We need our own tracked drilling rig with a mast, for the crews who put in ground anchors, micropiles and geothermal loops. Hired rigs are never free when we want them, and we can't mend them ourselves. We'd build 40 a year, and our own fitters will service them in the field, in mud and rain. It's mid-priced equipment: cost counts, but a rig standing still costs us more.

It drills with 139.7 mm casing and an 88.9 mm rod inside it, each turned independently: at least 10 kNm and 40 rpm on the casing, 5 kNm and 80 rpm on the rod. Lengths are 3 m, so give me 3.5 m of travel, and 40 kN of pull on the string after the machine's own weight and friction. The string weighs up to 1,000 kg, and a hook must lift 500 kg of rods or casing. Nobody should break joints with a hand wrench. Holes run from vertical to level, ahead and square to the tracks on both sides, with 25 degrees of sideways lean. Flushing air comes from the site's compressor at 12 bar, and the cuttings must leave through a hose. One operator runs it, standing clear of the mast.

For the trailer, keep it under 12 t and 2.1 m over the tracks. Mean ground pressure stays under 80 kPa, and a crane must be able to set it down in a pit. Electrics are 24 V and EN 16228 applies. We have a fabrication and machine shop with a paint bay, and the usual suppliers for castings, forgings, gears, sheet metal, rubber and plastic parts, hydraulics, engines and wiring.

**Design reasoning**

**What the hole asks of the machine**

The casing needs 10 kNm and the rod 5 kNm, at the same time and on one axis. The 40 kN of pull is what must remain on the string. I add about 14 kN for the carriage and heads (an estimate) and 8 kN for friction in the guides, so the feed must give at least 62 kN.

A hard case for standing is a vertical mast with 1,000 kg at the top of the feed and 500 kg on the hook. By estimate the rig has no margin left on its tracks in that pose, but 9 degrees on jacks. So it drills on four jacks. Each pushes 151 kN (80 mm bore at 300 bar), more than the whole rig weighs.

**Two heads in line**

One head with a clutch would turn casing and rod together, not independently. I use two heads on one axis, 760 mm apart. The lower spindle has a 95 mm bore, which lets the 88.9 mm rod pass with 3 mm all round. The upper head rides on a sledge that two cylinders shift by 400 mm, so the rod can lead or trail the casing. They give 94 kN together, more than the feed.

Both heads use the same gearbox design: a 55-tooth wheel driven by two 17-tooth pinions, module 5. On the casing, two motors of 1,900 Nm give 2 × 1,900 × 55/17 × 0.97 = 11.9 kNm. Two motors of 950 Nm give the rod 6.0 kNm. A single pinion would carry 87 kN at the teeth; two carry 43 kN each. Wheel and pinions are hobbed and case-hardened 16MnCr5, and the spindles are turned from 42CrMo4.

Eighty housings a year justify a pattern, so they are cast in ductile iron with 1 degree of draft and 3 mm of stock on the machined faces. The covers are cut from S355 plate.

**Feeding 4.2 m without a 4 m cylinder**

A cylinder pushing 62 kN over 3.5 m needs a rod of about 74 mm for a buckling factor of 4, even if only the rod counts as a pinned strut, and a barrel longer than the stroke. A chain only pulls, so it has no such limit. A 6 kNm geared motor turns an 11-tooth sprocket of 88.9 mm radius: 6,000/0.0889 = 67 kN. The chain breaks at 311 kN, 4.2 times the pull at relief. It returns inside the mast, out of the mud.

The mast is a 250 × 200 × 8 box in S355. At relief, 74 kN acts 620 mm from its centre. That is 46 kNm, or about 106 MPa in bending, and the chain adds 2 × 74 kN of compression, about 22 MPa. Fatigue at the rails' welds is still to be worked out. A lattice would weigh less, but leaves no flat walls for rails, chain strips and valves. The carriage runs on 40 mm square rails, ground after welding, in steel shoes with greased bronze liners that a fitter can change.

**Aiming the mast**

A mast hinged straight to the chassis would be simple, but its distance from the tracks would be fixed. I put a boom and a level link between them as a parallelogram. Raised 80 degrees, the 870 mm boom draws the mast back by 870 × (cos 5° − cos 75°) = 640 mm and keeps its angle. A 900 mm slide then brings the mast's foot down to the ground.

- Boom lift: two 100 mm cylinders at a 180 mm lever give 85 kNm.
- Swing: a slew drive with two self-locking worms gives 22 kNm over 95 degrees each way. I estimate 159 kNm of tilting moment at the worst pose against a called-out 190 kNm, which the supplier must confirm.
- Tilt: two 90 mm cylinders at 350 bar give 229 kNm with the mast level. With the feed at the top and the mast slid fully back, the string takes 38 kNm of that, and mast, heads and jib roughly 110 kNm by estimate.
- Lean: one 100 mm cylinder beside a slewing ring gives 73 kNm over 30 degrees each way.

The main pins are hardened shaft steel in greased bronze bushes. Frames are laser-cut S355 plate and sawn tube, welded, with the pin holes bored in line afterwards. At 40 rigs a year this needs no dies, and a bent part can be remade in our own shop.

**Breaking joints and handling rods**

Two clamps stand at the mast's foot. The upper one turns on a ball ring, driven by a 70 mm cylinder that could give 40 kNm. The jaws set the real limit: 2 × 236 kN × 0.4 × 0.070 m = 13 kNm on casing and about 8 kNm on rod, if the teeth hold like a friction of 0.4. That is little more than the heads can tighten, so it needs a test.

A winch of 10 kN serves a slewing, telescopic jib, and a hydraulic arm swings in to steady the rods.

**Carrying it about**

Shoes 400 mm wide on wheel centres 1,975 mm apart spread the load. Each track pulls 9 kNm/0.24 m = 37.5 kN. A tail member of 1,080 × 320 × 150 mm steel, 407 kg, is both the seat of the rear jacks and the counterweight. For travel the mast lies level on a padded rest. Four lifting eyes take slings from a spreader frame, which keeps them clear of hood and mast.

**Power, hoses and stops**

A 100 kW diesel drives one closed-circuit pump per head and a third pump for four valve banks. Two banks ride on the mast, so fewer hoses cross the moving joints. Seven lines reach the carriage in a standing loop that rolls at half the carriage's speed.

Engine, pumps, motors, cylinders, slew drive, tracks' running gear and valves are bought, because their makers carry the spares. Either stop button opens a safety relay that centres the spools and pumps, shuts the flushing air and stops the engine.

**Building and servicing it**

Frames are welded, painted and bored first. Then come the boom with its slew drive, the tracks, jacks, tanks and engine, with the hood lowered over them, and after that the swivel and cradle. The heads are built on a stand, where a sleeve is ground to set the bearings' end play. The mast follows complete with its chain, clamps, carriage, heads and jib, then console and hoses. Doors on both sides open the engine bay. Shoes are greased from outside, and the chain tightens with two screws.

**Check against the brief**

- Casing and rod torque: met, 11.9 and 6.0 kNm. Speed: met, 45 and 90 rpm. Full torque at full speed takes 76 kW per head, so both together exceed the engine and the controller slows them. Missed for both at once: even 10 and 5 kNm at 40 and 80 rpm take 163 l/min at 210 bar in each head, 114 kW in all. That needs a larger engine, unless the buyer says the two never coincide.
- Travel: met, 4.2 m, except in the level side pose below.
- Pull on the string: to be tested. By estimate it is 67 − 8 − 14 = 45 kN with full casing torque acting, but only about 41 kN when both heads turn the same way at full torque, since that adds friction in the guides.
- String of 1,000 kg: met with the mast upright on jacks. A full lean with both loads is refused.
- Hook of 500 kg: met upright. Missed with the mast leaned fully toward an extended jib and the feed at the top, where the winch stops at 240 kg.
- Powered joint breaking: to be tested for grip. If the teeth slip, the jaws need cylinders of larger bore.
- Vertical to level ahead: met, as the tilt cylinders need 1,036 to 1,739 mm and reach 1,030 to 1,745. Square to the tracks: partly missed. Within 35 degrees of upright the mast swings only 10 degrees each way. Level and sideways, travel is cut to 2.2 m at best, with the mast slid fully forward.
- Lean of 25 degrees: met straight ahead, 30 each way, set with the mast upright. Partly missed once the mast is swung, when it leans only the way that takes its foot away from the rig. A question to the buyer: may crews turn the whole rig to face such holes, and steep ones to the side?
- Air at 12 bar: met. Valve, swivel and rod packing are rated for 25 bar, and the air's hoses and couplings are ordered for 25 bar too. Cuttings: met once the site's hose is screwed to the DN100 outlet.
- Operator clear of the mast: met for holes ahead, with a console on two 900 mm links that swings out to 2.3 m from the rig's centreline. Not shown with the mast level to the side and its top on the console's side, where a safe place to stand must be worked out. The console's arm must be swung away by hand before the mast swings or leans.
- Mass: I began with a budget of 9 t, and the pieces add up to about 10.3 t. Under 12 t, to be weighed.
- Width over tracks: met, 1.9 m.
- Ground pressure: met, 101 kN/(2 × 1.975 × 0.4) = 64 kPa.
- Crane lift: met, at most 33 kN on each eye, made for a 6.5 t shackle, but only with the spreader frame, which isn't in the model yet.
- 24 V: met.
- Mud and rain: not shown. The cabinet is ordered to IP65 and the junction box to IP67, but the wear of liners and chain in grit needs a field trial.
- EN 16228: missed. The controller holds 5 degrees to tipping on jacks and 10 on tracks, but these limits aren't safety-rated. Guarding is missed too, because no cage surrounds the rotating string. An interlocked one must be added before release. How it opens for rods, and clears the heads, the clamps and the discharge hose over the whole feed, is still to be worked out.
- Mid price: not costed. Bought parts and shop hours must be priced before release.

The mast's safe positions depend on the controller. Fed fully back while level, sideways and slid fully forward, the rig could roll over even empty. Before release the jacks need beams that slide out sideways on the side of the mast's top, their reach still to be worked out for 3.5 m of travel in that pose and for both loads at full lean. The limits need safety-rated control, which also proves that the beams are out there, and in on the foot's side, where the mast could strike the jacks. Its performance level, and which sensors must be doubled for it, are still to be worked out. By estimate it tips at 21 degrees on its tracks when travelling, which leaves about 11 degrees of usable slope. The model still lacks the spreader frame, the larger engine (unless the buyer waives it), the sliding jack beams, the safety-rated control and the cage around the string.

design.py (build123d, millimetres) builds the pieces and their assembly, and ends with product, the parts list, where each made piece names the folder of its shop programs. Its other words: bodies: what moves as one, the first standing still; joins: how the copies of a body hold; joints: a tree, each at 0 in the pose drawn; stops: copies that meet at the end of a range; loops: pins that close a linkage; couples: gears, screws, belts and cables; cables: drawn only; order: each copy with the way it comes from, and how far; show: about six seconds of the product at work; digs: goes into the ground; yearly: how many are made in a year; spec: the ratings, loads, sizes and flows of such a product; drives: what moves each axis; tools: tool points with their payload; tolerances: datums, sizes and fits that matter, by piece. Part 1 of 7:

FILE: design.py
"""Crawler drilling rig with a double rotary head. It faces -y; x is its left."""
import math
from collections import defaultdict, namedtuple

from build123d import *


X, Y, Z = Vector(1, 0, 0), Vector(0, 1, 0), Vector(0, 0, 1)
SIDES, CUT = (1, -1), Mode.SUBTRACT
Tube = namedtuple("Tube", "w h wall")  # hollow sections to EN 10219
Ram = namedtuple("Ram", "bore rod barrel closed stroke pin base eye bar")  # hydraulic cylinders with two eyes; bar: the port relief
Race = namedtuple("Race", "bore outer width")
Slewing = namedtuple("Slewing", "bore race outer")  # diameters of a slewing ring


def polar(r, degrees, centre=(0, 0)):
    return centre[0] + r * math.cos(math.radians(degrees)), centre[1] + r * math.sin(math.radians(degrees))


def circle(d, count, start=0, centre=(0, 0)):
    return [polar(d / 2, start + 360 * k / count, centre) for k in range(count)]


def grid(dx, dy, centre=(0, 0)):
    return sorted({(centre[0] + i * dx / 2, centre[1] + j * dy / 2) for i in SIDES for j in SIDES})


def mirrored(*half):
    """Corners of the +x half, and their mirror image."""
    return [*half, *((-c[0], *c[1:]) for c in reversed(half))]


CLEAR = {3: 3.4, 5: 5.5, 6: 6.6, 8: 9, 10: 11, 12: 13.5, 16: 17.5, 20: 22}  # ISO 273, medium
PITCH = {3: 0.5, 5: 0.8, 6: 1, 8: 1.25, 10: 1.5, 12: 1.75, 16: 2, 18: 1.5, 20: 2.5, 22: 1, 52: 2}
PRESS, RING_PRESS, CUP_PRESS, SEAT_LEAD, BUSH_FLANGE, CLINCH_HOLE = 0.06, 0.02, 0.04, 1, 3, 8.7
PIN_PLAY = 0.08 + PRESS  # a bush closes by its press fit
Pin = namedtuple("Pin", "d grip play", defaults=[PIN_PLAY])
PUMP_BAR, BAR, LIGHT_BAR, MOTOR_BAR = 350, 300, 100, 250  # of the pumps, of most cylinders, of those on light arms, of the orbital motors
EDGE_BREAK = 0.3  # on the cut edges that a hand meets
TRAVEL = 300  # how far a piece is carried to its place, unless said

S235, S355, C45, CRMO = "mild steel S235", "structural steel S355", "steel C45", "alloy steel 42CrMo4"
GEAR_STEEL, SHAFT_STEEL, WEAR_STEEL, BRONZE = "case-hardening steel 16MnCr5", "hardened shaft steel", "wear steel 450 HB", "phosphor bronze"
WHITE, RED, BRIGHT_RED, DOOR_RED, BLACK, GREY = (f"{colour} paint" for colour in ("#ece9dc", "#c42a22", "#e0382a", "#96202a", "#1e1e20", "#8a8d90"))
STEEL, CHROME, ZINC, RAIL_STEEL = "steel", "chrome", "zinc steel", "#6a5a48 steel"

# Tracks. Points are (y, z).
TRACK_X, SHOE_W, AXLE_Z, TRACK_R = 750, 400, 310, 240
TRACK_LINKS, SPROCKET_TEETH = 38, 21
TRACK_PITCH = 4 * math.pi * TRACK_R / SPROCKET_TEETH
TRACK_RUN = TRACK_LINKS * TRACK_PITCH / 2 - math.pi * TRACK_R
SPROCKET_AT = (1090, AXLE_Z)
IDLER_AT = (SPROCKET_AT[0] - TRACK_RUN, AXLE_Z)
TREAD_R, ROLLER_D = 210, 130
ROLLERS = [(-560 + 260 * k, AXLE_Z - TREAD_R + ROLLER_D / 2) for k in range(6)]
FRAME_HALF, FRAME_LOW, FRAME_TOP, FRAME_NOSE = 110, 130, 440, -960
YOKE_END, SPRING_END, YOKE_BOLTS = -620, -100, grid(140, 0)
DRIVE_BOLTS, SPROCKET_BOLTS = circle(250, 8, 22.5), circle(295, 9)
DRIVE_RIB_H, DRIVE_RIB_T, DRIVE_SEAT = 85, 15, 195  # two ribs make a channel of the final drive's plate
DRIVE_RIBS = {1: (665, 80, 10, 530), -1: (400, -80, -6.5, 790)}  # start (y, z over the axle), slope, length; the lower one runs on under the stub's flange
STUB, STUB_YS, STUB_Z = Tube(200, 150, 8), (-430, 480), 345
STUB_BOLTS = [(y, z) for y in (-132, 132) for z in (-65, 0, 65)]

# Chassis, deck, outriggers, mast rest
SIDE_X, SIDE_T, BELLY_Z, TAIL_Y = 300, 25, 260, 1330
DECK_X, DECK_Z, DECK_T, DECK_FRONT, DECK_REAR, SKIRT_Z = 780, 790, 10, -1000, 1180, 690
BULKHEAD_YS, RIB_YS, HORN_RIB_Y = (-328, 586), (250, 1050), -650
WINDOW_HALF, FOOT_WEB_TOP = 90, 40  # the boom's foot webs stand beside the bulkhead's window, and the deck laps over their tops
HORN, HORN_FRONT, HORN_Z = Tube(100, 180, 10), -1380, 630
HORN_END, SLEEVE_D, SLEEVE_WALL = BULKHEAD_YS[0] - 10, 88.9, 3.6  # the horns take the jacks' twist back to the bulkhead
WEIGHT_HALF, WEIGHT_LOW, WEIGHT_T = 540, 460, 150  # the tail's cross member, which is the counterweight too
OUTRIGGER, OUTRIGGER_L, UPRIGHT_T, ROOT_T = Tube(100, 160, 8), 260, 25, 15
JACK_FRONT, JACK_Z, JACK_UP, JACK_DOWN, PAD_H = (780, -1330), 460, 350, 120, 90
JACK_REAR = (600, TAIL_Y + WEIGHT_T + UPRIGHT_T + 10)
JACK_BOLTS, PAD_NECK = [(94, 530 + 104 * k) for k in range(6)], (100, 76, 68, 50)
BALL_D, BALL_Z, BALL_NECK, BALL_PLAY, PAD_SWIVEL, PAD_DRAIN = 50, 76, 34, 0.3, 10, 16  # the rod's ball in the pad's socket
PAD_KEEPER, PAD_SCREWS = Race(42, PAD_NECK[0], 6), circle(76, 4, 45)
TAIL_BEAM, REST_POST, REST_BAR = Tube(100, 100, 5), Tube(80, 80, 4), Tube(100, 60, 4)
REST_X, REST_Y, REST_Z, REST_PAD_BOLTS = 440, 1245, 1950, grid(160, 0)
REST_HALF, TAIL_HALF = REST_X + 55, REST_X + 70
REST_FOOT_AT, REST_FOOT_L = (-30, 4860), 200  # (x, z) on the mast's back; it lands on the rest at the least lift that lets the mast lie level
# The rig is lifted with the mast laid back, by four eyes on the horns and the tail's cross member, 33 kN each at most. Its slings hang from a spreader
# frame of 2650 x 2000, in the eyes' planes and clear of hood and mast. The two eyes on the mast rest only take the strap that lashes the mast.
LIFTING_EYE_T, REAR_EYE = 25, (320, 1415)

# Hood; points on its side are (y, z).
HOOD_X, HOOD_T, HOOD_FRONT, HOOD_BROW, HOOD_KNEE, HOOD_TOP, FRAME_T = 772, 3, -520, 280, 1310, 1810, 6
SLOPE = math.degrees(math.atan2(HOOD_TOP - HOOD_KNEE, HOOD_BROW - HOOD_FRONT))
DOOR_HINGE_Y, DOOR_LOW, DOOR_TOP, HINGE_ZS, LATCH_AT = 848, 815, 1765, (960, 1620), (-415, 1230)
LOUVRE_Y, LOUVRE_L, LOUVRE_Z, LOUVRES, LOUVRE_PITCH, LOUVRE_EDGE = 320, 620, 1145, 10, 47, 18
LOUVRE_SCREWS = grid(LOUVRE_L + 2 * LOUVRE_EDGE, 400, (LOUVRE_Y, LOUVRE_Z))
PANEL_SCREWS = [(y, z) for y in (905, 1150) for z in (840, 1290, 1740)]
HINGE_SCREWS = grid(0, 44, (26, 0))
SILL_BOLTS = [(728, y) for y in (-420, -40, 770)]
SHELF_X, SHELF = 290, [(HOOD_FRONT, 1285), (-660, 1270), (-760, 1195), (-760, 1140)]
BOX_AT, BOX_W, BOX_SIDE = (-415, 95), 250, [(0, 0), (0, 168), (190, 287), (190, 119)]  # on the slope
BOX_SCREWS, ISOLATOR_AT, SOUNDER_AT = grid(BOX_W + 24, 170, (0, 112)), (10, 115), (-60, 75)
LAMP_WAY, CONDUIT_WAY, LAMP_HOLE, CONDUIT_HOLE = (-590, 150), (-725, 60), 30, 50  # for cables, on the slope
HOOD_PLUGS, PLUG_HOLE = grid(1440, 0, (0, 790)), 20
LAMP_AT, LAMP_H, BEACON_AT, BEACON_SCREWS, STOP_AT = (-645, 105), 160, (130, 900), circle(110, 3, 90), (695, 1100)

# Under the hood
ENGINE_Y, CRANK_Z, MOUNT_H = 450, 1130, 70
ENGINE_FEET, MOUNT_BOLTS = grid(500, 500, (-50, ENGINE_Y)), grid(130, 0)
BELL_X, PUMP_BOLTS, PAD_BOLTS = 330, grid(162, 162), grid(120, 0)
COOLER_AT, COOLER_BOLTS = (-640, ENGINE_Y), grid(60, 640)
TANK_AT, TANK_W, TANK_D, TANK_H, TANK_BOLTS = (365, 980), 670, 290, 840, grid(560, 330)
FILLER_AT, FILTER_AT, TANK_SCREWS, SERVICE_HOLE = (160, 0), (-60, 0), circle(130, 4, 45), 170
SERVICE_WAYS = [(side * TANK_AT[0] + x, TANK_AT[1]) for side in SIDES for x, _ in (FILLER_AT, FILTER_AT)]
SUCTION_X, SUCTION_D, SUCTION_L, TANK_DRAIN_X = 592, 76, 60, 120
HEAD_PUMPS, BANK_PUMP, SPLITTER_T = grid(380, 0), (0, -215), 105  # (y, z) from the crankshaft
VALVES_AT, VALVE_BOLTS = [(510, y) for y in (-250, -30)], grid(300, 80)
AIR_VALVE_AT, AIR_VALVE_BOLTS, LEVEL_AT, LEVEL_SCREWS = (690, -578), grid(0, 84), (-100, -100), grid(70, 0)
BATTERY_AT, BATTERY_H, BATTERY_PITCH, STRAP_BOLTS = (-520, -110), 190, 184, grid(0, 400)
MINUS, PLUS = grid(220, 0, (0, 55))
CABINET_AT, CABINET_W, CABINET_D, CABINET_H = (-480, -415), 270, 180, 400
CABINET_BOLTS, LID_SCREWS = grid(CABINET_W + 30, 120), grid(CABINET_W - 24, CABINET_H - 24, (0, CABINET_H / 2))
SOCKETS, SOCKET_SCREWS = [(-55 + 22 * k, y) for y in (-22, 0, 22) for k in range(6)], grid(170, 100)
BOARD_W, BOARD_H, BOARD_AT, BOARD_SCREWS = 184, 100, (-28, 310), [*grid(172, 88), (8, 14)]  # the fifth is between the fuses
CONTROLLER_AT, CONTROLLER_SCREWS, RELAY_AT, RELAY_SCREWS = (0, 130), grid(200, 110), (95, 310), grid(0, 112)

# Boom parallelogram and swivel; points are (y, z). Raised, the boom draws the mast back to the tracks' front end.
BOOM, LINK, BOOM_L, BOOM_ANGLE, BOOM_RANGE = Tube(200, 200, 10), Tube(140, 120, 10), 870, -5, (0, 80)
BOOM_FOOT, BOOM_INSET, LINK_INSET, LINK_OFFSET, LINK_SKEW = (-465, HORN_Z), 110, 80, 300, 35
BOOM_TIP = polar(BOOM_L, 180 - BOOM_ANGLE, BOOM_FOOT)
LINK_FOOT, LINK_TIP = (polar(LINK_OFFSET, 270 - LINK_SKEW, at) for at in (BOOM_FOOT, BOOM_TIP))
EYE_D, EYE_BORE, EYE_HALF, BUSH_L, LUG_T, LUG_R = 130, 95, 126, 60, 25, 88
LIFT, LIFT_X = Ram(100, 60, 120, 712, 380, 80, 120, 120, BAR), 213
LIFT_LEVER, BOOM_CLEAR = 180, 60  # of the cylinders, with the boom right up; the lift from which the mast clears hood and ground
SWING_Y, TABLE_Z, SLEW_H, SLEW_WAY, WORM_AT, RING_PLATE_T = -1700, 590, 95, 220, (305, 43), 40
SWING_SIZE, LEAN_SIZE = Slewing(340, 470, 570), Slewing(300, 430, 530)
SWING_BASE_HOLES, SWING_RING_HOLES = circle(520, 32), circle(405, 32)
TABLE_BOLTS = [p for p in SWING_BASE_HOLES if not 110 < abs(p[0]) < 170 and abs(p[1]) > 1]  # but where the lugs stand
SWIVEL_BOLTS = [p for p in SWING_RING_HOLES if abs(p[0]) < 150]  # between the swivel's sides
SLEW_BASE_HOLES, SLEW_RING_BOLTS = circle(480, 24, 7.5), circle(365, 24, 7.5)  # of the lean ring
SLEW_BASE_BOLTS = [p for p in SLEW_BASE_HOLES if not 110 < abs(p[0]) < 170]  # but where the ribs stand
SWIVEL_Z, SWIVEL_X = TABLE_Z + SLEW_H + RING_PLATE_T, 175
TILT_AT, TILT_FOOT, TILT_X, TILT = (-1808, 1200), (-1457, SWIVEL_Z + 68), 249, Ram(90, 55, 105, 1030, 715, 50, 106, 106, PUMP_BAR)
TILT_LEVER = 515  # of the cylinders about the pivot, with the mast level
FOOT_PIN, BOOM_PIN, HEAD_PIN, TILT_PIN = Pin(80, 2 * (SIDE_X + SIDE_T)), Pin(80, 2 * (EYE_HALF + 1 + LUG_T)), Pin(80, 598), Pin(80, 2 * SWIVEL_X + 40)
RAM_PIN, SMALL_PIN, TIE_PIN = Pin(40, 130), Pin(25, 80), Pin(50, 2 * TILT_X + 148)
IDLER_PIN, IDLER_HUB, IDLER_GREASE, IDLER_GREASE_L = Pin(60, 290, 0.02), 110, (0, 17), 70  # g6 in two needle bearings NA 6912, which are greased through it

# Mast. Its own frame: x across, y behind its face, z along it from the foot. Points are (y, z) unless said.
MAST_LEAN, MAST_PIVOT, TILT_TOP, LEAN_Z = 46, (480, 1800), (450, 3090), 2450
MAST_BOX, BEAM_FROM, SPLICE_Z, SPLICE_T, BEAM_TO, MAST_L = Tube(250, 200, 8), 300, 5600, 25, 7750, 8000
MAST_X, MAST_D = MAST_BOX.w / 2, MAST_BOX.h
SPLICE_BOLTS = [*grid(300, 0, (0, 130)), *grid(300, 0, (0, 228)), *grid(100, 0, (0, 228)), *grid(204, 0, (0, -21))]
SPLICE_DOWELS, BIG_DOWEL = grid(300, 0, (0, 179)), 16  # the rails are finished in one setting, with the mast's halves dowelled together
RAIL, RAIL_Y, RAIL_FROM, RAIL_TO, BACK_RAIL_Y, BACK_RAIL = 40, 36, 1250, 7500, 164, (980, 3720)
LINER_W, LINER_BACK, SHOE_BACK, SHOE_PLAY, LEAD_IN, GREASE_GROOVE = 60, 52, 97, 0.3, (10, 1.5), (8, 1.5)  # the last two: long, deep
SHOE_L, SHOE_OFFSET, SHOE_BOLTS, LINER_SCREWS = 200, 81, grid(45, 140, (32.5, 0)), grid(0, 120)
GUIDE_Y, GUIDE_T, GUIDE_X, GUIDE_SHOES = BACK_RAIL_Y + SHOE_OFFSET, RING_PLATE_T, 232, (1600, 3200)
CRADLE_Y = GUIDE_Y + GUIDE_T + SLEW_H
# The lean cylinder stands beside the ring, from an arm of the cradle to a wing of the guide; its pins are (x, z)
LEAN, LEAN_RANGE, LEAN_FOOT, LEAN_TOP = Ram(100, 55, 115, 725, 460, 50, 34, 34, PUMP_BAR), 30, (420, 1495), (450, LEAN_Z)
FORK_GAP, FORK_T, FORK_HALF, FORK_ROOT = 35, 25, 65, (65, 175)
LEAN_Y, LEAN_PIN, LEAN_LEVER = CRADLE_Y - FORK_GAP / 2, Pin(50, FORK_GAP + 2 * FORK_T), 380
HOOP, HOOP_AT = (470, 130, 50), (150, 440, 2100)  # long, wide, bend radius of the hoop that leads the hoses
SLIDE, SLIDE_RANGE, SLIDE_AT, SLIDE_FOOT = Ram(80, 60, 95, 1300, 900, 40, 88, 88, MOTOR_BAR), (-400, 500), (325, 190), 2250
SLIDE_TOP, SLIDE_SEAT_L, SLIDE_SEAT_T = SLIDE_FOOT + SLIDE.closed - SLIDE_RANGE[0], 400, 25
FEED_PITCH, FEED_TEETH, FEED_LINKS, FEED_AT, FEED_RANGE = 50.8, 11, 314, (59, 170), (-300, 3900)  # ANSI 160H chain, high-strength grade: 311 kN, 4.2 times the pull at relief
CHAIN_H, CHAIN_IN, CHAIN_W, CHAIN_ROLLER, CHAIN_PIN = 48.2, 31.8, 61, 28.6, 14.3  # ANSI 160H: plates' height, width between and over them
STRIP_L, STRIP_W, STRIP_T = 1050, 66, 5  # under the chain
FEED_R = FEED_PITCH * FEED_TEETH / math.tau
FEED_RUN = FEED_LINKS * FEED_PITCH / 2 - math.pi * FEED_R
FEED_TOP, FEED_BOLTS = (FEED_AT[0], FEED_AT[1] + FEED_RUN), circle(180, 6)
FEED_PILOT, FEED_SHAFT = 125, 60
CAP_FRONT, CAP_BOLTS = -58, [(60 * k, 10) for k in range(-2, 3)]
MAST_VALVES = [(30, 4180), (30, 4580)]  # (x, z) on the back
BULKHEAD_Z, HOSE_XS, UNION_D = SLIDE_TOP - SLIDE_SEAT_L / 2 - 15, [375 + 48 * k for k in range(5)], 52  # four oil lines, and the air
UNIONS, SMALL_WAY = [(x, 70 if k % 2 else -15) for k, x in enumerate(HOSE_XS)], (345, 85)  # staggered, with room for a spanner
DN19, DN25, DN32, AIR_HOSE = 28, 35, 45, 42  # hoses' outer diameters
LOOP_LINES = [(329, 12), (346, 16), *((x, DN25) for x in HOSE_XS[:4]), (HOSE_XS[4], AIR_HOSE)]  # (x, diameter) in the standing loop
LOOP_AT, LOOP_R = (-170, 4010), 180
LOOP_WAY = [(polar(LOOP_R, a, LOOP_AT), a) for a in (0, 90, 135, 180)] + [((LOOP_AT[0] - LOOP_R, z), 180) for z in (3600, 3150, LOOP_AT[1] - FEED_RANGE[1] / 2)]
FEED_LANE, BREAK_LANE, JAW_LANES, LANE_Y = -20, 30, (52, 70), MAST_D + 18  # the lines down the mast's back
HOSE_STRAP_ZS, HOSE_STRAP_X, HOSE_STRAP_H, HOSE_STRAP_T, HOSE_STRAP_SCREWS = [1020 + 650 * k for k in range(5)], 82, 38, 2, grid(196, 0)  # straps hold them 5 off the guide plate
RING_SINK = (26, 17)  # across, deep: the lean ring's screws lie below the guide plate's face

# Clamps, about the drill axis
AXIS_Y, CLAMP_BOX, CLAMP_IN, CLAMP_OUT, CLAMP_T = -520, Tube(160, 160, 8), 175, 420, 20
LOWER_CLAMP_Z, RING_H, CLAMP_BACK = 505, 70, 185
UPPER_CLAMP_Z = LOWER_CLAMP_Z + CLAMP_BOX.h + 2 * CLAMP_T + RING_H
RING_OUTER_BOLTS, RING_INNER_BOLTS = [[polar(r, s * a + k) for a in angles for s in SIDES for k in (0, 180)] for r, angles in ((222, (30, 44)), (186, (35, 48)))]
CLAMP_BOLTS, JAW_RAM_BOLTS, DIE_SCREWS = [*grid(480, 90), *grid(360, 90)], grid(200, 100), grid(68, 96)
CLAMP_DOWELS, RING_DOWELS, RACE_DOWELS = grid(420, 0), grid(444, 0), grid(372, 0)  # they take the breakout cylinder's push
DIE_X, DIE_W, JAW_SEAT, HOLDER_SCREWS, NOSE_HALF, NOSE_WEB_T = 34, 40, 10, grid(0, 44), 75, 12
JAW_AT, JAW_RANGE, JAW_BORE = 100, (-67, 83), 100
BREAK, BREAK_LEVER, BREAK_FOOT = Ram(70, 45, 85, 425, 190, 40, 88, 88, BAR), 350, 520
COLLAR_ZS, COLLAR_W, COLLAR_FRONT, CHAIN_WAY = (UPPER_CLAMP_Z + 45, UPPER_CLAMP_Z - 65), 25, -112, (42, -68, 25)  # the breakout cylinder's brackets go right round the beam

# Carriage and sledge. The carriage's two cheeks run its whole length as beams, and carry the sledge's rails between them.
PAD_T, CHEEK_X, CHEEK_FRONT, CHEEK_BACK = 15, 280, -130, 40
CARRIAGE_Y, CARRIAGE_SHOES, CARRIAGE_FROM, CARRIAGE_TO, PLATE_T = RAIL_Y - SHOE_OFFSET - PAD_T, (1650, 3500), 1540, 3620, 20
SLEDGE_RAIL_Y, SLEDGE_RAIL, SLEDGE_SHOES = -55, (2440, 3385), (2660, 2980)
SLEDGE_Y, BRIDGE_Z, BRIDGE_BOLT_YS, TRAY_Y = SLEDGE_RAIL_Y - SHOE_OFFSET, 3160, (-250, -520), -330
SHIFT, SHIFT_PUSH_BAR, SHIFT_RANGE = Ram(60, 40, 72, 660, 400, 40, 88, 88, BAR), 170, (-100, 300)  # the pistons' side has a port relief of its own, for the same force both ways
SHIFT_X, SHIFT_LUG_HALF, CARRIAGE_X = 365, 100, CHEEK_X + 25  # nothing between the hose loop's legs stands out beyond the last
SHIFT_FEET = {1: (-490, 1990), -1: (-230, 2120)}  # (y, z); the left cylinder stands in front of the hose loop
ANCHOR_ZS, ANCHOR_X, ANCHOR_H, ANCHOR_WEB, ANCHOR_NOSE, ANCHOR_TAIL = (2090, 3560), 63, 52, 3, 25, 105  # measured from the pin
ANCHOR_SPAN, ANCHOR_SEAT, ANCHOR_SLOT, CHAIN_PIN_Y = (94, 40), -65, CHAIN_W + 1, FEED_AT[0] - FEED_R - CARRIAGE_Y
ANCHOR_BOLTS = grid(*ANCHOR_SPAN, (0, ANCHOR_SEAT))
TAKE_UP, TAKE_UP_AT, TAKE_UP_Z = 52, (53, CARRIAGE_Y + 20), CARRIAGE_TO - 25  # a link's worth
MANIFOLD_AT, MANIFOLD_BOLTS, TORQUE_BOLTS = (165, -500), grid(150, 130), grid(0, 80, (380, 1560))
HOSE_BLOCK_AT, HOSE_BLOCK_BOLTS, HOSE_OUTLETS, HOSE_EYE = (450, 1780), grid(140, 0, (-20, 0)), grid(120, 56), (655, 2158)
AIR_OUTLET, SHIFT_OUTLET, ELBOWS, ELBOW_TOP = (HOSE_XS[4] - HOSE_BLOCK_AT[0], 0), (0, 40), grid(0, 50, (100, 0)), 95
BIGHT = SHIFT_RANGE[1] / 2 + 15  # the spare length in each leg of a line's bight between carriage and sledge
JUNCTION_AT, JUNCTION_SCREWS, CABLE_WAY = (190, 2175), grid(140, 0), (LOOP_AT[0] - LOOP_R, 1900)  # (x, z) on the carriage; (y, z) in its cheek
TRAY_CLIP, SLEDGE_CLIP, CLIP_SCREW, CLIP_H = (LOOP_LINES[0][0], 1946), (185, 2820), [(-17, 0)], TRAY_Y - CABLE_WAY[0]  # (x, z) of the heads' cable

# Rotary heads, z from the housing's underside
CASING_HEAD_Z, ROD_HEAD_Z, SHELF_T, SHELF_STOCK, SHELF_SEAT, CARRIER_D = 1800, 2560, 25, 3, (-175, 185), 270
SHELF_CLAMPS = [(x, 270) for x in (-245, -50, 50, 245)]  # they hold the shelf on the mill
CASE_W, CASE_D, CASE_BULGE, CASE_WALL, CASE_H, BOSS_H, COVER_T, DRAFT = 540, 300, 180, 28, 150, 55, 40, 1
MODULE, WHEEL_TEETH, PINION_TEETH, FACE_W, GEAR_Z, BACKLASH = 5, 55, 17, 80, 62, 0.3
PINION_X = MODULE * (WHEEL_TEETH + PINION_TEETH) / 2
LOWER_TAPER, UPPER_TAPER, PINION_BALL = Race(130, 200, 45), Race(120, 165, 29), Race(55, 100, 21)  # 32026, 32924, NJ 211, whose inner ring passes the wheel's teeth
SPINDLE_BORE, SPLINE_D, SEAL_LAND, TOP_LAND, NUT_D, FLANGE_D, SPINDLE_LOW, SPINDLE_TOP = 95, 129, 150, 110, 115, 210, -60, 250
COVER_BORE, SLEEVE_NECK, SLEEVE_NECK_L = 155, 128, 7  # the abutments of 32924, which leave its cage free
PINION_SHOULDER, DOWEL_D, CORE_D = 34, 8, 176
SPLINE_MODULE, SPLINE_TEETH, SPLINE_PLAY, SPLINE_Z, SPIGOT, FLANGE_PILOT = 2, 63, 0.1, (67, GEAR_Z + FACE_W - 1), 3, 110
STEM_D, STEM_CORE, STEM_THREAD = 100, 97.9, 25  # M100 x 2, for the swivel's stem
RUN_OUT_D, RUN_OUT_Z = 120.6, 50  # room for the hob
SEAL_LEAD = (143, 7)  # across, long: the cone that opens the lower seal's lip, DIN 3760
WHEEL_SPLINE = SPLINE_TEETH, (61.1, 2.25), (64.55, 1.15)  # teeth, and (radius, half width) at both ends of a flank
MOTOR_SPLINE, PINION_SPLINE = (17, (16.65, 2.29), (19.05, 1.14)), (17, (16.95, 2.23), (19.3, 1.1))  # ANSI B92.1, 1 1/2 inch, 12/24; the socket has room for hardening
COVER_Z, MOTOR_SHAFT, MOTOR_PILOT, CAP_H, RING_RELIEF, CAST_STOCK = CASE_H + COVER_T, 40, 125, 55, 88, 3
RING_RELIEF_DEPTH = PINION_BALL.width + 1
COVER_BOLTS = [*grid(250, CASE_D - CASE_WALL), *grid(450, CASE_D - CASE_WALL), *grid(CASE_W - CASE_WALL, 190)]
CLAMPING_HOLES, CLAMPING_SINK = [*grid(CASE_W - CASE_WALL - 2, 70), *grid(90, 316)], 22  # they hold the casting on the mill
COVER_DOWELS, DOWEL_DEPTH = [(s * 175, s * (CASE_D - CASE_WALL) / 2) for s in SIDES], 18  # a round dowel, then a diamond pin
DIAMOND_LAND, DIAMOND_PLAY = 1.5, 0.02
CASE_BOLTS, CARRIER_SCREWS, CAP_SCREWS = [*grid(300, 250), *grid(470, 190)], circle(236, 6), circle(190, 6)
MOTOR_BOLTS, FLANGE_BOLTS, SWIVEL_SCREWS = circle(160, 4, 45), circle(168, 10), circle(150, 4, 45)
VALVE_AT, VALVE_SCREWS, SENSOR_AT, SENSOR_GAP = (0, -143), grid(90, 0), (0, 137), 1.5
OIL_PLUGS, PLUG_Z = [(-PINION_X, 1), (-PINION_X, -1), (PINION_X, -1)], 71  # (x, wall): the drain behind, two flushing plugs in front
# Each head is full of oil. It is filled upright through the pot on its cover, with the bleed plugs over the three upper bearings out until oil
# comes, and then to the middle of the pot's window, 100 above the highest bearing.
POT_AT, BLEED_THREAD, BLEED_Z, CAP_R, CAP_BLEED = (-105, 100), 12, 25, 106, (75, 22)  # the last: angle, height
HUB_D, HUB_FROM, HUB_TO, HUB_THREAD = 120, -85, -155, 42  # M120 x 4
GUARD, GUARD_Z, GUARD_H = mirrored((140, -825), (CHEEK_X + 1.5, -755), (CHEEK_X + 1.5, -600)), 1700, 310
GUARD_SCREW_YS = (-620, -670)
CASING_D, CASING_TOP, CASING_END, ROD_D, ROD_END, PACKING = 139.7, 1310, 200, 88.9, 60, Race(88.9, 110, 16)
CASING_JOINT, ROD_JOINT, CROWN_D, ROD_TOP = 930, 860, 162, ROD_HEAD_Z - 200  # the feed brings both joints down to the clamps
BUTTON_D, PORT_Z, GALLERY_D, GALLERY_H = 14, -280, 184, 130  # the crown's carbide; the diverter's ports and the gallery round them
OUTLET_BORE, OUTLET_D, OUTLET_PITCH, OUTLET_THREAD, OUTLET_L = 100, 130, 6.35, 30, 210  # Rd 130 x 1/4, DIN 405, for the discharge hose

# Rod arm; points are (x, y) across the mast.
ARM_Z, ARM_ROOT, ARM_TUBE, ARM_HUB, ARM_RANGE = 5250, Tube(100, 100, 5), Tube(100, 60, 4), (-960, 150), (-70, 0)
ARM_START, ARM_KNEE, ARM_TIP, ARM_CRANK, ARM_FOOT, ARM_ROOT_END = (-935, 60), (-770, -530), (226, -822), (-1010, 380), (-180, 330), -740
ARM, ARM_BEND = Ram(50, 30, 58, 575, 265, 25, 58, 58, LIGHT_BAR), 300

# Winch and jib
WINCH_Z, WINCH_Y, WINCH_BOLTS, DRUM_D = 6500, 370, grid(300, 240), 200
MAST_LAMP_AT, SHEAVE_D = (150, 6720), 140
JIB_AT, JIB_Z, JIB_ANGLE, JIB_RANGE, JIB_FOOT_Z = (-260, 215), 8030, 40, (-10, 115), 7890
JIB_FOOT_BOLTS, JIB_BOLTS, JIB_TAIL = grid(176, 160), grid(70, 152), 110  # both tubes start this far behind the root
JIB_DOWELS, JIB_DOWEL_DEPTH = grid(0, 150), 22  # they take the actuator's torque
JIB_HOOP, JIB_HOOP_Z = (140, 130, 50), 350  # long, wide, bend radius of the hoop that stands on the jib
JIB_OUTER, JIB_INNER, JIB_OUTER_L, JIB_INNER_L, JIB_SHEAVE, JIB_ROOT = Tube(100, 100, 4), Tube(90, 90, 5), 580, 590, 690, (-80, 130)
JIB, JIB_RAM_AT, HOOK_DROP, CROWN_AT, JIB_GUIDE = Ram(50, 30, 58, 565, 400, 25, 58, 58, LIGHT_BAR), (-115, 20), 270, (0, 350), (82, 555)
HOIST_RANGE, GUARD_R, GUARD_ANGLES = (-150, 8500), SHEAVE_D / 2 + 11, (85, 125)  # two bars keep the rope in the sheave
ROPE_DOWN = 180 + JIB_ANGLE  # the plumb line in the jib's (y, z), with the mast upright
ROPE_MOUTH = polar(120, ROPE_DOWN, polar(SHEAVE_D / 2, ROPE_DOWN - 90, (0, JIB_SHEAVE)))  # of the guide that leads it on
FLAG_BOLTS, FLAG_SHEAVE, FLAG_TURNS = grid(90, 0), (SHEAVE_D / 2, 130), (193, 133)

# Console and its arm
CONSOLE_ARM, CONSOLE_ROOT, CONSOLE_ANGLES, CONSOLE_L = Tube(80, 60, 4), (650, -880), (-58, -100), 900
LOCK_H, LOCK_PAD_T, LOCK_BASE_CIRCLE, LOCK_TOP_CIRCLE, LOCK_TURN, SEAT_T, BRACKET_T = 80, 25, 140, 60, 45, 20, 12
PARK_SWITCH_AT = (80, 105)  # on the seat, under the arm when that is swung clear of the mast
LOCK_BASE_BOLTS, LOCK_TOP_BOLTS = circle(LOCK_BASE_CIRCLE, 4, 45), circle(LOCK_TOP_CIRCLE, 4)
CONSOLE_D, CONSOLE_Z, DESK_Z, CONSOLE_MOUNT, CONSOLE_LAMP_AT = 300, 770, 230, (-95, 150), (-12.5, 40, 500)
CONSOLE = [(0, 30), (470, 0), (1000, 10), (1000, DESK_Z), (640, DESK_Z), (640, 440), (600, 440), (600, 590), (0, 590)]  # (x, z)
LEVERS_AT, LEVER_SCREWS, GAUGES_AT = [(x, 110) for x in (750, 840, 930)], grid(0, 70), [(x, 510) for x in (120, 300, 480)]
GAUGE_SCREWS = circle(75, 3, 90)  # EN 837, front flange
GUARD_RAIL, SEAM_X = (358, 240, 50), 438  # the rail: long, wide, bend radius
CONSOLE_STOP, GUARD_RAIL_Z, GUARD_RAIL_D, HATCH_AT, HATCH_SCREWS, POST_L = (840, 225), 410, 20, (545, 125), grid(150, 140), 150


# Sketch and feature helpers, used inside the builders
def outline(*corners, mode=Mode.ADD):
    """A polygon; a third number rounds that corner."""
    points, edges, ends = [Vector(c[:2]) for c in corners], [], []
    for k, c in enumerate(corners):
        p, a, b = points[k], (points[k - 1] - points[k]).normalized(), (points[(k + 1) % len(points)] - points[k]).normalized()
        r, half = c[2] if len(c) > 2 else 0, math.radians(a.get_angle(b)) / 2
        ends.append((p + a * (r / math.tan(half)), p + b * (r / math.tan(half))))
        if r:
            edges.append(Edge.make_three_point_arc(ends[k][0], p + (a + b).normalized() * (r / math.sin(half) - r), ends[k][1]))
    add(Face(Wire(edges + [Edge.make_line(ends[k - 1][1], ends[k][0]) for k in range(len(ends)) if (ends[k - 1][1] - ends[k][0]).length > 1e-6])), mode=mode)


def lobe(*circles, mode=Mode.ADD):
    """The convex outline round circles (x, y, r), given counter-clockwise; r may be 0."""
    ways = [math.degrees(math.atan2(b[1] - a[1], b[0] - a[0]) - math.acos((a[2] - b[2]) / math.dist(a[:2], b[:2]))) for a, b in zip(circles, circles[1:] + circles[:1])]
    edges = []
    for k, (a, b) in enumerate(zip(circles, circles[1:] + circles[:1])):
        if a[2]:
            edges.append(Edge.make_three_point_arc(*(polar(a[2], ways[k - 1] + (ways[k] - ways[k - 1]) % 360 * u, a) for u in (0, 0.5, 1))))
        edges.append(Edge.make_line(polar(a[2], ways[k], a), polar(b[2], ways[k], b)))
    add(Face(Wire(edges)), mode=mode)


def panel(x0, x1, y0, y1, r=0, mode=Mode.ADD):
    outline((x0, y0, r), (x1, y0, r), (x1, y1, r), (x0, y1, r), mode=mode)


def moved(points, centre):
    return [(x + centre[0], y + centre[1]) for x, y in points]


def holes(d, points):
    with Locations(*points):
        Circle(d / 2, mode=CUT)


def hollow(tube):
    RectangleRounded(tube.w, tube.h, 2 * tube.wall)
    RectangleRounded(tube.w - 2 * tube.wall, tube.h - 2 * tube.wall, tube.wall, mode=CUT)


def strip(t, r, *corners):
    """The section of a folded sheet: its middle line runs through the corners, and each bend has the inside radius r."""
    points = [Vector(c) for c in corners]
    ways = [(b - a).normalized() for a, b in zip(points, points[1:])]
    sides = []
    for side in SIDES:
        row = []
        for p, a, b in zip(points, ways[:1] + ways, ways + ways[-1:]):
            turn = a.cross(b).Z
            at = p + Z.cross(a + b) * (side * t / 2 / (1 + a.dot(b)))
            row.append((at.X, at.Y, (r if turn * side > 0 else r + t) if abs(turn) > 1e-6 else 0))
        sides += row[::side]
    outline(*sides)


def aim(point, way, x=None):
    """A place whose z runs along way."""
    way = Vector(way)
    return Location(Plane(point, x_dir=x or (Y if abs(way.normalized().X) > 0.99 else X - way * (way.X / way.dot(way))), z_dir=way))


def XY(z):
    return Pos(0, 0, z)


def YZ(x):
    return Pos(x, 0, 0) * Location(Plane.YZ)


def XZ(y):
    return Pos(0, y, 0) * Location(Plane.XZ)


OVER = Rot(180, 0, 0)


def spots(face, points, way=1):
    """Places at points of a face; way -1 turns them over."""
    return [face * Pos(*p[:2]) * (OVER if way < 0 else Pos()) for p in points]


def block(x0, x1, y0, y1, z0, z1, r=0, about=Axis.Z, mode=Mode.ADD):
    solid = Solid.make_box(x1 - x0, y1 - y0, z1 - z0, Plane((x0, y0, z0)))
    add(solid.fillet(r, solid.edges().filter_by(about)) if r else solid, mode=mode)


def rod(d, a, b, mode=Mode.ADD):
    add(Solid.make_cylinder(d / 2, (Vector(b) - Vector(a)).length, Plane(aim(a, Vector(b) - Vector(a)))), mode=mode)


def pegs(d, length, places):
    add([Solid.make_cylinder(d / 2, length, Plane(at)) for at in places])


def bores(d, depth, places):
    add([Solid.make_cylinder(d / 2, depth, Plane(at * OVER)) for at in places], mode=CUT)


def turned(*corners, at=Location(), mode=Mode.ADD):
    """Revolves the corners (radius, z) about the z of a place."""
    add(at * Solid.revolve(Face(Wire.make_polygon([(r, 0, z) for r, z in corners])), 360, Axis.Z), mode=mode)


def break_edges(edges):
    """Chamfers cut edges; the screws' holes stay square."""
    chamfer([e for e in edges if not (e.is_closed and e.radius < 15)], EDGE_BREAK)


def rims(plate):
    return plate.faces().filter_by(Axis.Z).edges()


def outer_rims(plate):
    return [e for f in plate.faces().filter_by(Axis.Z) for e in f.outer_wire().edges()]


def broken_sheet(sheet, t):
    """A bent sheet of thickness t, with its cut edges broken on both sides."""
    def across(edge):
        return abs(edge.length - t) < 0.001

    with BuildPart() as p:
        add(sheet)
        cuts = [f for f in p.faces() if any(map(across, f.edges()))]
        break_edges(e for f in cuts for e in f.edges() if not across(e))
    return p.part


def lead_ins(d, places):
    """Chamfers the mouths of bearing seats."""
    for at in places:
        turned((0, 0), (d / 2 + SEAT_LEAD, 0), (d / 2 - SEAT_LEAD, -2 * SEAT_LEAD), (0, -2 * SEAT_LEAD), at=at, mode=CUT)


def sleeve(bore, d, z0, z1, edge=1):
    """Corners of a ring with broken edges."""
    a, b = bore / 2, d / 2
    return [(a + edge, z0), (b - edge, z0), (b, z0 + edge), (b, z1 - edge), (b - edge, z1), (a + edge, z1), (a, z1 - edge), (a, z0 + edge)]


def teeth(count, module=MODULE, backlash=BACKLASH, mode=Mode.ADD):
    """An involute spur wheel of 20 degrees, with a tooth on +x."""
    r, involute = module * count / 2, lambda a: math.tan(a) - a
    base, root, tip = r * math.cos(math.radians(20)), r - 1.25 * module, r + module
    flank = [(q, math.degrees((math.pi * module - backlash) / 4 / r + involute(math.radians(20)) - involute(math.acos(min(base / q, 1))))) for q in (max(base, root) + (tip - max(base, root)) * (k / 6) ** 1.5 for k in range(7))]
    blend = [(root + up * module, flank[0][1] + math.degrees(out * module / root)) for up, out in ((0.52, 0), (0.16, 0.12), (0, 0.39))] if base > root else []
    edges, step, foot = [], 360 / count, (blend or flank[:1])[-1][1]
    for k in range(count):
        for side in SIDES:
            edges.append(Edge.make_spline([Vector(polar(q, k * step + side * a)) for q, a in flank]))
            if blend:
                points = [polar(q, k * step + side * a) for q, a in (flank[0], *blend)]
                edges += [Edge.make_line(*points[:2]), Edge.make_three_point_arc(*points[1:])]
        edges.append(Edge.make_three_point_arc(*(polar(tip, k * step + s * flank[-1][1]) for s in (-1, 0, 1))))
        edges.append(Edge.make_three_point_arc(*(polar(root, k * step + a) for a in (foot, step / 2, step - foot))))
    add(Face(Wire(edges)), mode=mode)


def spline_corners(count, root, tip):
    """The corners of a spline with straight flanks, with a tooth on +x."""
    return [polar(r, 360 * k / count + side * math.degrees(half / r)) for k in range(count) for side in (-1, 1) for r, half in (root, tip)[::-side]]


def loop_spots(radius, run, count):
    """Evenly spaced places round a chain's loop, which runs from the origin along -x; their x points outward."""
    arc, out = math.pi * radius, []
    for k in range(count):
        s = (k * 2 * (arc + run) / count + arc / 2) % (2 * (arc + run))
        half, s = divmod(s, arc + run)
        at = Rot(0, 0, math.degrees(min(s, arc) / radius) - 90) * Pos(radius, max(s - arc, 0))
        out.append(Pos(-run, 0) * Rot(0, 0, 180) * at if half else at)
    return out


def toothed(tip, pitch_r, count, roller):
    """A chain wheel with a gap on +x."""
    Circle(tip)
    with PolarLocations(0, count):
        lobe((pitch_r, 0, roller / 2), (pitch_r + roller, 0, 0.8 * roller), mode=CUT)


def threads(d, depth, places, pitch=None, male=False):
    return [{"male": male, "d": d, "pitch": pitch or PITCH[d], "from": list(at.position), "to": list((at * Pos(0, 0, -depth)).position)} for at in places]


# Standard parts
def make_screw(kind, d, length):
    with BuildPart() as p:
        if kind == "ISO4017":
            flats, high = {8: (13, 5.3), 10: (16, 6.4), 12: (18, 7.5), 16: (24, 10), 20: (30, 12.5)}[d]
            with BuildSketch():
                RegularPolygon(flats / 2, 6, major_radius=False)
            extrude(amount=high)
        else:
            if kind == "ISO4762":
                head, high = {3: 5.5, 5: 8.5, 6: 10, 8: 13, 10: 16, 12: 18, 16: 24}[d] / 2, d
                turned((0, 0), (head, 0), (head, high), (0, high))
            else:
                head, high = 0.875 * d, 0.55 * d
                turned((0, 0), (head, 0), (0.9 * head, 0.4 * high), (0.44 * head, high), (0, high))
            with BuildSketch(Plane.XY.offset(high)):
                RegularPolygon(0.4 * d if kind == "ISO4762" else 0.32 * d, 6, major_radius=False)
            extrude(amount=-0.55 * high, mode=CUT)
        rod(d, (0, 0, 0), (0, 0, -length))
    return p.part


def make_nut():
    with BuildPart() as p:
        with BuildSketch():
            RegularPolygon(12, 6, major_radius=False)
            holes(16, [(0, 0)])
        extrude(amount=14.8)
    return p.part


def make_washer():
    with BuildPart() as p:
        turned((8.5, 0), (15, 0), (15, 3), (8.5, 3))
    return p.part


def make_clinch_nut():
    with BuildPart() as p:
        turned((3, -0.9), (CLINCH_HOLE / 2, -0.9), (CLINCH_HOLE / 2, 0), (5.5, 0), (5.5, 4), (3, 4))
    return p.part


def make_panel_nut(d, flats, high):
    with BuildPart() as p:
        with BuildSketch():
            RegularPolygon(flats / 2, 6, major_radius=False, rotation=30)
            holes(d, [(0, 0)])
        extrude(amount=high)
    return p.part


def make_grommet(hole, blind=False):
    """Sits in the hood's sheet, whose outside is z = 0."""
    r = hole / 2
    with BuildPart() as p:
        turned((r - 5, -HOOD_T - 3), (r, -HOOD_T - 3), (r + 0.8, -HOOD_T), (r, -HOOD_T), (r, 0), (r + 5, 0), (r + 3, 4), *([(0, 4), (0, 1), (r - 5, 1)] if blind else [(r - 5, 4)]))
    return p.part


def make_dowel(d):
    with BuildPart() as p:
        turned((0, 0), (0.4 * d, 0), (d / 2, d / 10), (d / 2, 40 - d / 10), (0.4 * d, 40), (0, 40))
    return p.part


def make_diamond_pin():
    """Its shank is round. Its head is relieved along x, and bears on two lands across."""
    with BuildPart() as p:
        add(make_dowel(DOWEL_D))
        with BuildSketch(mode=Mode.PRIVATE) as head:
            r, land = (DOWEL_D - DIAMOND_PLAY) / 2, DIAMOND_LAND / 2
            outline(*mirrored((land, -DOWEL_D / 2), (0.7 * r, 0), (land, DOWEL_D / 2)))
            Circle(r, mode=Mode.INTERSECT)
        with BuildSketch(Plane.XY.offset(DOWEL_DEPTH)):
            Circle(DOWEL_D)
            add(head.sketch, mode=CUT)
        extrude(amount=40 - DOWEL_DEPTH, mode=CUT)
    return p.part


def make_barrel(ram):
    """A cylinder's barrel with its base eye at the origin, pin along x, and a load-holding valve."""
    neck, top = 1.5 * ram.pin, ram.closed - 1.5 * ram.pin
    with BuildPart() as p:
        rod(1.7 * ram.pin, (-ram.base / 2, 0, 0), (ram.base / 2, 0, 0))
        rod(1.2 * ram.pin, (0, 0, 0), (0, 0, neck))
        block(-ram.base / 2, ram.base / 2, -neck, neck, -neck, neck, mode=Mode.INTERSECT)
        turned((0, neck), (ram.barrel / 2 - 5, neck), (ram.barrel / 2, neck + 5), (ram.barrel / 2, top - 3), (ram.barrel / 2 - 3, top), (0, top))
        block(-0.3 * ram.bore, 0.3 * ram.bore, 0.3 * ram.bore, ram.barrel / 2 + 25, neck + 50, neck + 130)
        rod(10, (0, ram.barrel / 2 + 8, neck + 130), (0, ram.barrel / 2 + 8, top - 60))
        block(-10, 10, 0.3 * ram.bore, ram.barrel / 2 + 16, top - 65, top - 45)
        rod(ram.bore, (0, 0, top - 80 - ram.stroke), (0, 0, top - 40), CUT)
        rod(ram.rod + 0.1, (0, 0, top - 40), (0, 0, top), CUT)
        rod(ram.pin, (-ram.base / 2, 0, 0), (ram.base / 2, 0, 0), CUT)
    return p.part


def make_piston_rod(ram):
    """A cylinder's rod with its eye at the origin."""
    neck, piston = 1.3 * ram.pin, -1.5 * ram.pin - 40 - ram.stroke
    with BuildPart() as p:
        rod(1.7 * ram.pin, (-ram.eye / 2, 0, 0), (ram.eye / 2, 0, 0))
        rod(ram.rod, (0, 0, 0), (0, 0, -neck))
        block(-ram.eye / 2, ram.eye / 2, -neck, neck, -neck, neck, mode=Mode.INTERSECT)
        rod(ram.rod, (0, 0, -neck), (0, 0, piston))
        rod(ram.bore - 0.1, (0, 0, piston), (0, 0, piston - 40))
        rod(ram.pin, (-ram.eye / 2, 0, 0), (ram.eye / 2, 0, 0), CUT)
    return p.part


def make_race(race, inner):
    """One ring of a rolling bearing; the rollers or balls count with the outer one."""
    middle = (2 * race.bore + race.outer) / 3
    with BuildPart() as p:
        turned(*(sleeve(race.bore, middle, 0, race.width) if inner else sleeve(middle + 0.1, race.outer, 0, race.width)))
    return p.part


def make_seal(shaft, outer, width):
    """A shaft seal to DIN 3760."""
    a, b = shaft / 2, outer / 2
    with BuildPart() as p:
        turned((a, 0), (b, 0), (b, width), (b - 2, width), (b - 2, 2), (a + 3, 2), (a + 3, 0.7 * width), (a, 0.7 * width))
    return p.part


# Pivots
def pin_screws(pin):
    """The size and the places of a cap's screws. The main pins have two, so that a keeper on the cap's flat stops them turning."""
    return 12 if pin.d > 50 else 10, grid(pin.d / 2 * (pin.d >= 50), 0)


def make_pin(pin):
    """Runs from the origin along -z; a cap is screwed to each end."""
    r, (screw, points) = (pin.d - pin.play) / 2, pin_screws(pin)
    with BuildPart() as p:
        turned((0, 0), (r - 0.4, 0), (r, -0.8), (r, 0.8 - pin.grip), (r - 0.4, -pin.grip), (0, -pin.grip))
        bores(screw, 2 * screw, spots(XY(0), points) + spots(XY(-pin.grip), points, -1))
    return p.part


def make_pin_cap(pin):
    screw, points = pin_screws(pin)
    with BuildPart() as p:
        with BuildSketch():
            Circle(0.65 * pin.d)
            holes(CLEAR[screw], points)
            if len(points) > 1:
                panel(-pin.d, pin.d, -pin.d, -pin.d / 2, mode=CUT)
        extrude(amount=8)
    return p.part


def make_pin_keeper():
    with BuildPart() as p:
        with BuildSketch():
            panel(-22, 22, -15, 0)
        extrude(amount=8)
    return p.part


def make_bush(bore, seat, length):
    a, b = bore / 2, (seat + PRESS) / 2
    with BuildPart() as p:
        turned((a + 1, BUSH_FLANGE), (b + 8, BUSH_FLANGE), (b + 8, 0), (b, 0), (b, 2 - length), (b - 1, -length), (a + 1, -length), (a, 1 - length), (a, BUSH_FLANGE - 1))
    return p.part


def make_eye(d, bore, half):
    """The tube that takes two flanged bushes, whose faces then stand half from the middle; grease goes in between them."""
    with BuildPart() as p:
        with BuildSketch():
            Circle(d / 2)
            holes(bore, [(0, 0)])
        extrude(amount=half - BUSH_FLANGE, both=True)
        bores(8, (d - bore) / 2 + 1, [YZ(d / 2)])
    return p.part


def make_lug(pin, t, reach, half):
    """A lug with its hole at the origin and its foot at y = -reach."""
    with BuildPart() as p:
        with BuildSketch():
            lobe((-half, -reach, 0), (half, -reach, 0), (0, 0, 1.1 * pin))
            holes(pin, [(0, 0)])
        extrude(amount=t)
    return p.part


def make_bar(w, length):
    with BuildPart() as p:
        with BuildSketch():
            Rectangle(w, w)
        extrude(amount=length)
    return p.part


# Pivots and rails
def make_foot_pin():
    return make_pin(FOOT_PIN)


def make_boom_pin():
    return make_pin(BOOM_PIN)


def make_head_pin():
    return make_pin(HEAD_PIN)


def make_tilt_pin():
    return make_pin(TILT_PIN)


def make_ram_pin():
    return make_pin(RAM_PIN)


def make_small_pin():
    return make_pin(SMALL_PIN)

def make_idler_pin():
    """The grease comes out between the bearings, square to the load."""
    with BuildPart() as p:
        add(make_pin(IDLER_PIN))
        bores(6.8, IDLER_GREASE_L + 4, [Pos(*IDLER_GREASE)])
        bores(8, 10, [Pos(*IDLER_GREASE)])
        rod(4, (0, IDLER_PIN.d / 2, -IDLER_GREASE_L), (*IDLER_GREASE, -IDLER_GREASE_L), CUT)
    return p.part


def make_idler_cap():
    with BuildPart() as p:
        add(make_pin_cap(IDLER_PIN))
        bores(18, 8, [Pos(*IDLER_GREASE, 8)])
    return p.part


def make_tie_pin():
    return make_pin(TIE_PIN)


def make_lean_pin():
    return make_pin(LEAN_PIN)


def make_large_cap():
    return make_pin_cap(FOOT_PIN)


def make_tie_cap():
    return make_pin_cap(TIE_PIN)


def make_ram_cap():
    return make_pin_cap(RAM_PIN)


def make_small_cap():
    return make_pin_cap(SMALL_PIN)


def make_large_bush():
    return make_bush(FOOT_PIN.d, EYE_BORE, BUSH_L)


def make_small_bush():
    return make_bush(RAM_PIN.d, 50, 35)


def make_boom_eye():
    return make_eye(EYE_D, EYE_BORE, EYE_HALF)


def make_tilt_eye():
    return make_eye(EYE_D, EYE_BORE, SWIVEL_X - 1)


def make_arm_hub():
    return make_eye(80, 50, ARM_ROOT.h / 2 - 1)


def make_ram_lug():
    return make_lug(RAM_PIN.d, 20, 68, 55)


def make_tie_lug():
    return make_lug(TIE_PIN.d, 20, 68, 62)


def make_long_lug():
    return make_lug(RAM_PIN.d, 20, 140, 70)


def make_slide_lug():
    with BuildPart() as p:
        add(make_lug(RAM_PIN.d, 20, SLIDE_AT[0] - MAST_X - SLIDE_SEAT_T, SLIDE_SEAT_L / 2 - 30))
        break_edges(rims(p))
    return p.part


def make_shift_lug():
    return make_lug(RAM_PIN.d, 20, SHIFT_X - CHEEK_X - 20, SHIFT_LUG_HALF)


def make_small_lug():
    return make_lug(SMALL_PIN.d, 10, 65, 38)


def make_arm_lug():
    return make_lug(SMALL_PIN.d, 10, 130, 45)


def make_lower_rail():
    return make_bar(RAIL, SPLICE_Z - RAIL_FROM)


def make_upper_rail():
    return make_bar(RAIL, RAIL_TO - SPLICE_Z)


def make_back_rail():
    return make_bar(RAIL, BACK_RAIL[1] - BACK_RAIL[0])


def make_sledge_rail():
    return make_bar(RAIL, SLEDGE_RAIL[1] - SLEDGE_RAIL[0])


def make_grease_nipple():
    with BuildPart() as p:
        turned((0, -8), (4, -8), (4, 0), (5, 0), (5, 3), (2.4, 5), (3.25, 8), (1.5, 10), (0, 10))
    return p.part


def make_guide_shoe():
    """Grips a rail whose middle is at x = 20, y = 0; the plate that carries it lies at y = -SHOE_OFFSET."""
    with BuildPart() as p:
        block(5, SHOE_BACK, -SHOE_OFFSET, 55, -SHOE_L / 2, SHOE_L / 2)
        block(5, LINER_BACK, -LINER_W / 2, LINER_W / 2, -SHOE_L / 2, SHOE_L / 2, mode=CUT)
        bores(16, 30, spots(XZ(-SHOE_OFFSET) * Pos(20, 0), SHOE_BOLTS))
        bores(CLEAR[8], SHOE_BACK - LINER_BACK, spots(YZ(SHOE_BACK), LINER_SCREWS))
        bores(6.8, SHOE_BACK - LINER_BACK, [YZ(SHOE_BACK)])  # way for the grease
        bores(8, 10, [YZ(SHOE_BACK)])
    return p.part


LINER_SLOT = RAIL / 2 + SHOE_PLAY
LINER_FLANK = [(LINER_SLOT + LEAD_IN[1], -SHOE_L / 2), (LINER_SLOT, LEAD_IN[0] - SHOE_L / 2), (LINER_SLOT, SHOE_L / 2 - LEAD_IN[0]), (LINER_SLOT + LEAD_IN[1], SHOE_L / 2)]


def make_shoe_liner():
    with BuildPart() as p:
        block(5, LINER_BACK, -LINER_W / 2, LINER_W / 2, -SHOE_L / 2, SHOE_L / 2)
        with BuildSketch(Plane.YZ):
            outline(*mirrored(*LINER_FLANK))
        extrude(amount=RAIL + SHOE_PLAY, mode=CUT)
        with BuildSketch(Plane.YZ):
            SlotOverall(2 * (LINER_SLOT + GREASE_GROOVE[1]), GREASE_GROOVE[0])
        extrude(amount=RAIL + SHOE_PLAY + GREASE_GROOVE[1], mode=CUT)
        bores(8, 12, spots(YZ(LINER_BACK), LINER_SCREWS))
        bores(5, 12, [YZ(LINER_BACK)])
    return p.part


# Tracks
def make_track_chain():
    """Lies in XY round the sprocket at the origin. It is drawn standing, and its links are two bands with bushings along the runs only"""
    with BuildPart() as p:
        pins = [at.position for at in loop_spots(TRACK_R, TRACK_RUN, TRACK_LINKS)]
        with BuildSketch(Plane.XY.offset(45), Plane.XY.offset(-75)):
            with Locations((-TRACK_RUN / 2, 0)):
                SlotCenterToCenter(TRACK_RUN, 2 * (TRACK_R + 39))
                SlotCenterToCenter(TRACK_RUN, 2 * TREAD_R, mode=CUT)
        extrude(amount=30)
        pegs(40, 158, [Pos(at.X, at.Y, -79) for at in pins if -TRACK_RUN + 90 < at.X < -140])
        with BuildSketch(mode=Mode.PRIVATE) as shoe:
            outline((38, -70), (48, -70), *((x, y + dy) for y in (-52, 0, 52) for x, dy in ((48, -11), (AXLE_Z - TRACK_R, -6), (AXLE_Z - TRACK_R, 6), (48, 11))), (48, 70), (38, 70))
        plate = extrude(shoe.sketch, SHOE_W / 2, both=True, mode=Mode.PRIVATE).solid().fuse(*(Solid.make_cylinder(10, 10, Plane(at)) for at in spots(YZ(48), grid(52, 120))))
        add([aim((a + b) / 2, Z, (b - a).cross(Z)) * plate for a, b in zip(pins, pins[1:] + pins[:1])])
    return p.part


def track_side(rear):
    """The outline that both sides of a track frame share: a fork for the idler, and a tab at each roller."""
    tabs = [c for y, z in ROLLERS for c in ((y - 90, 235, 15), (y - 40, FRAME_LOW, 20), (y + 40, FRAME_LOW, 20), (y + 90, 235, 15))]
    outline((FRAME_NOSE, 235, 30), *tabs[:-1], *rear, (FRAME_NOSE + 60, FRAME_TOP), (FRAME_NOSE, FRAME_TOP - 50))
    panel(FRAME_NOSE - 1, -760, AXLE_Z - 25, AXLE_Z + 25, mode=CUT)
    holes(CLEAR[20], ROLLERS)


def make_outer_track_plate():
    with BuildPart() as p:
        with BuildSketch():
            track_side([(825, 235), (825, FRAME_TOP)])
            panel(-420, -220, 290, 370, 40, CUT)  # hand hole for the grease adjuster
        extrude(amount=12)
        break_edges(rims(p))
    return p.part
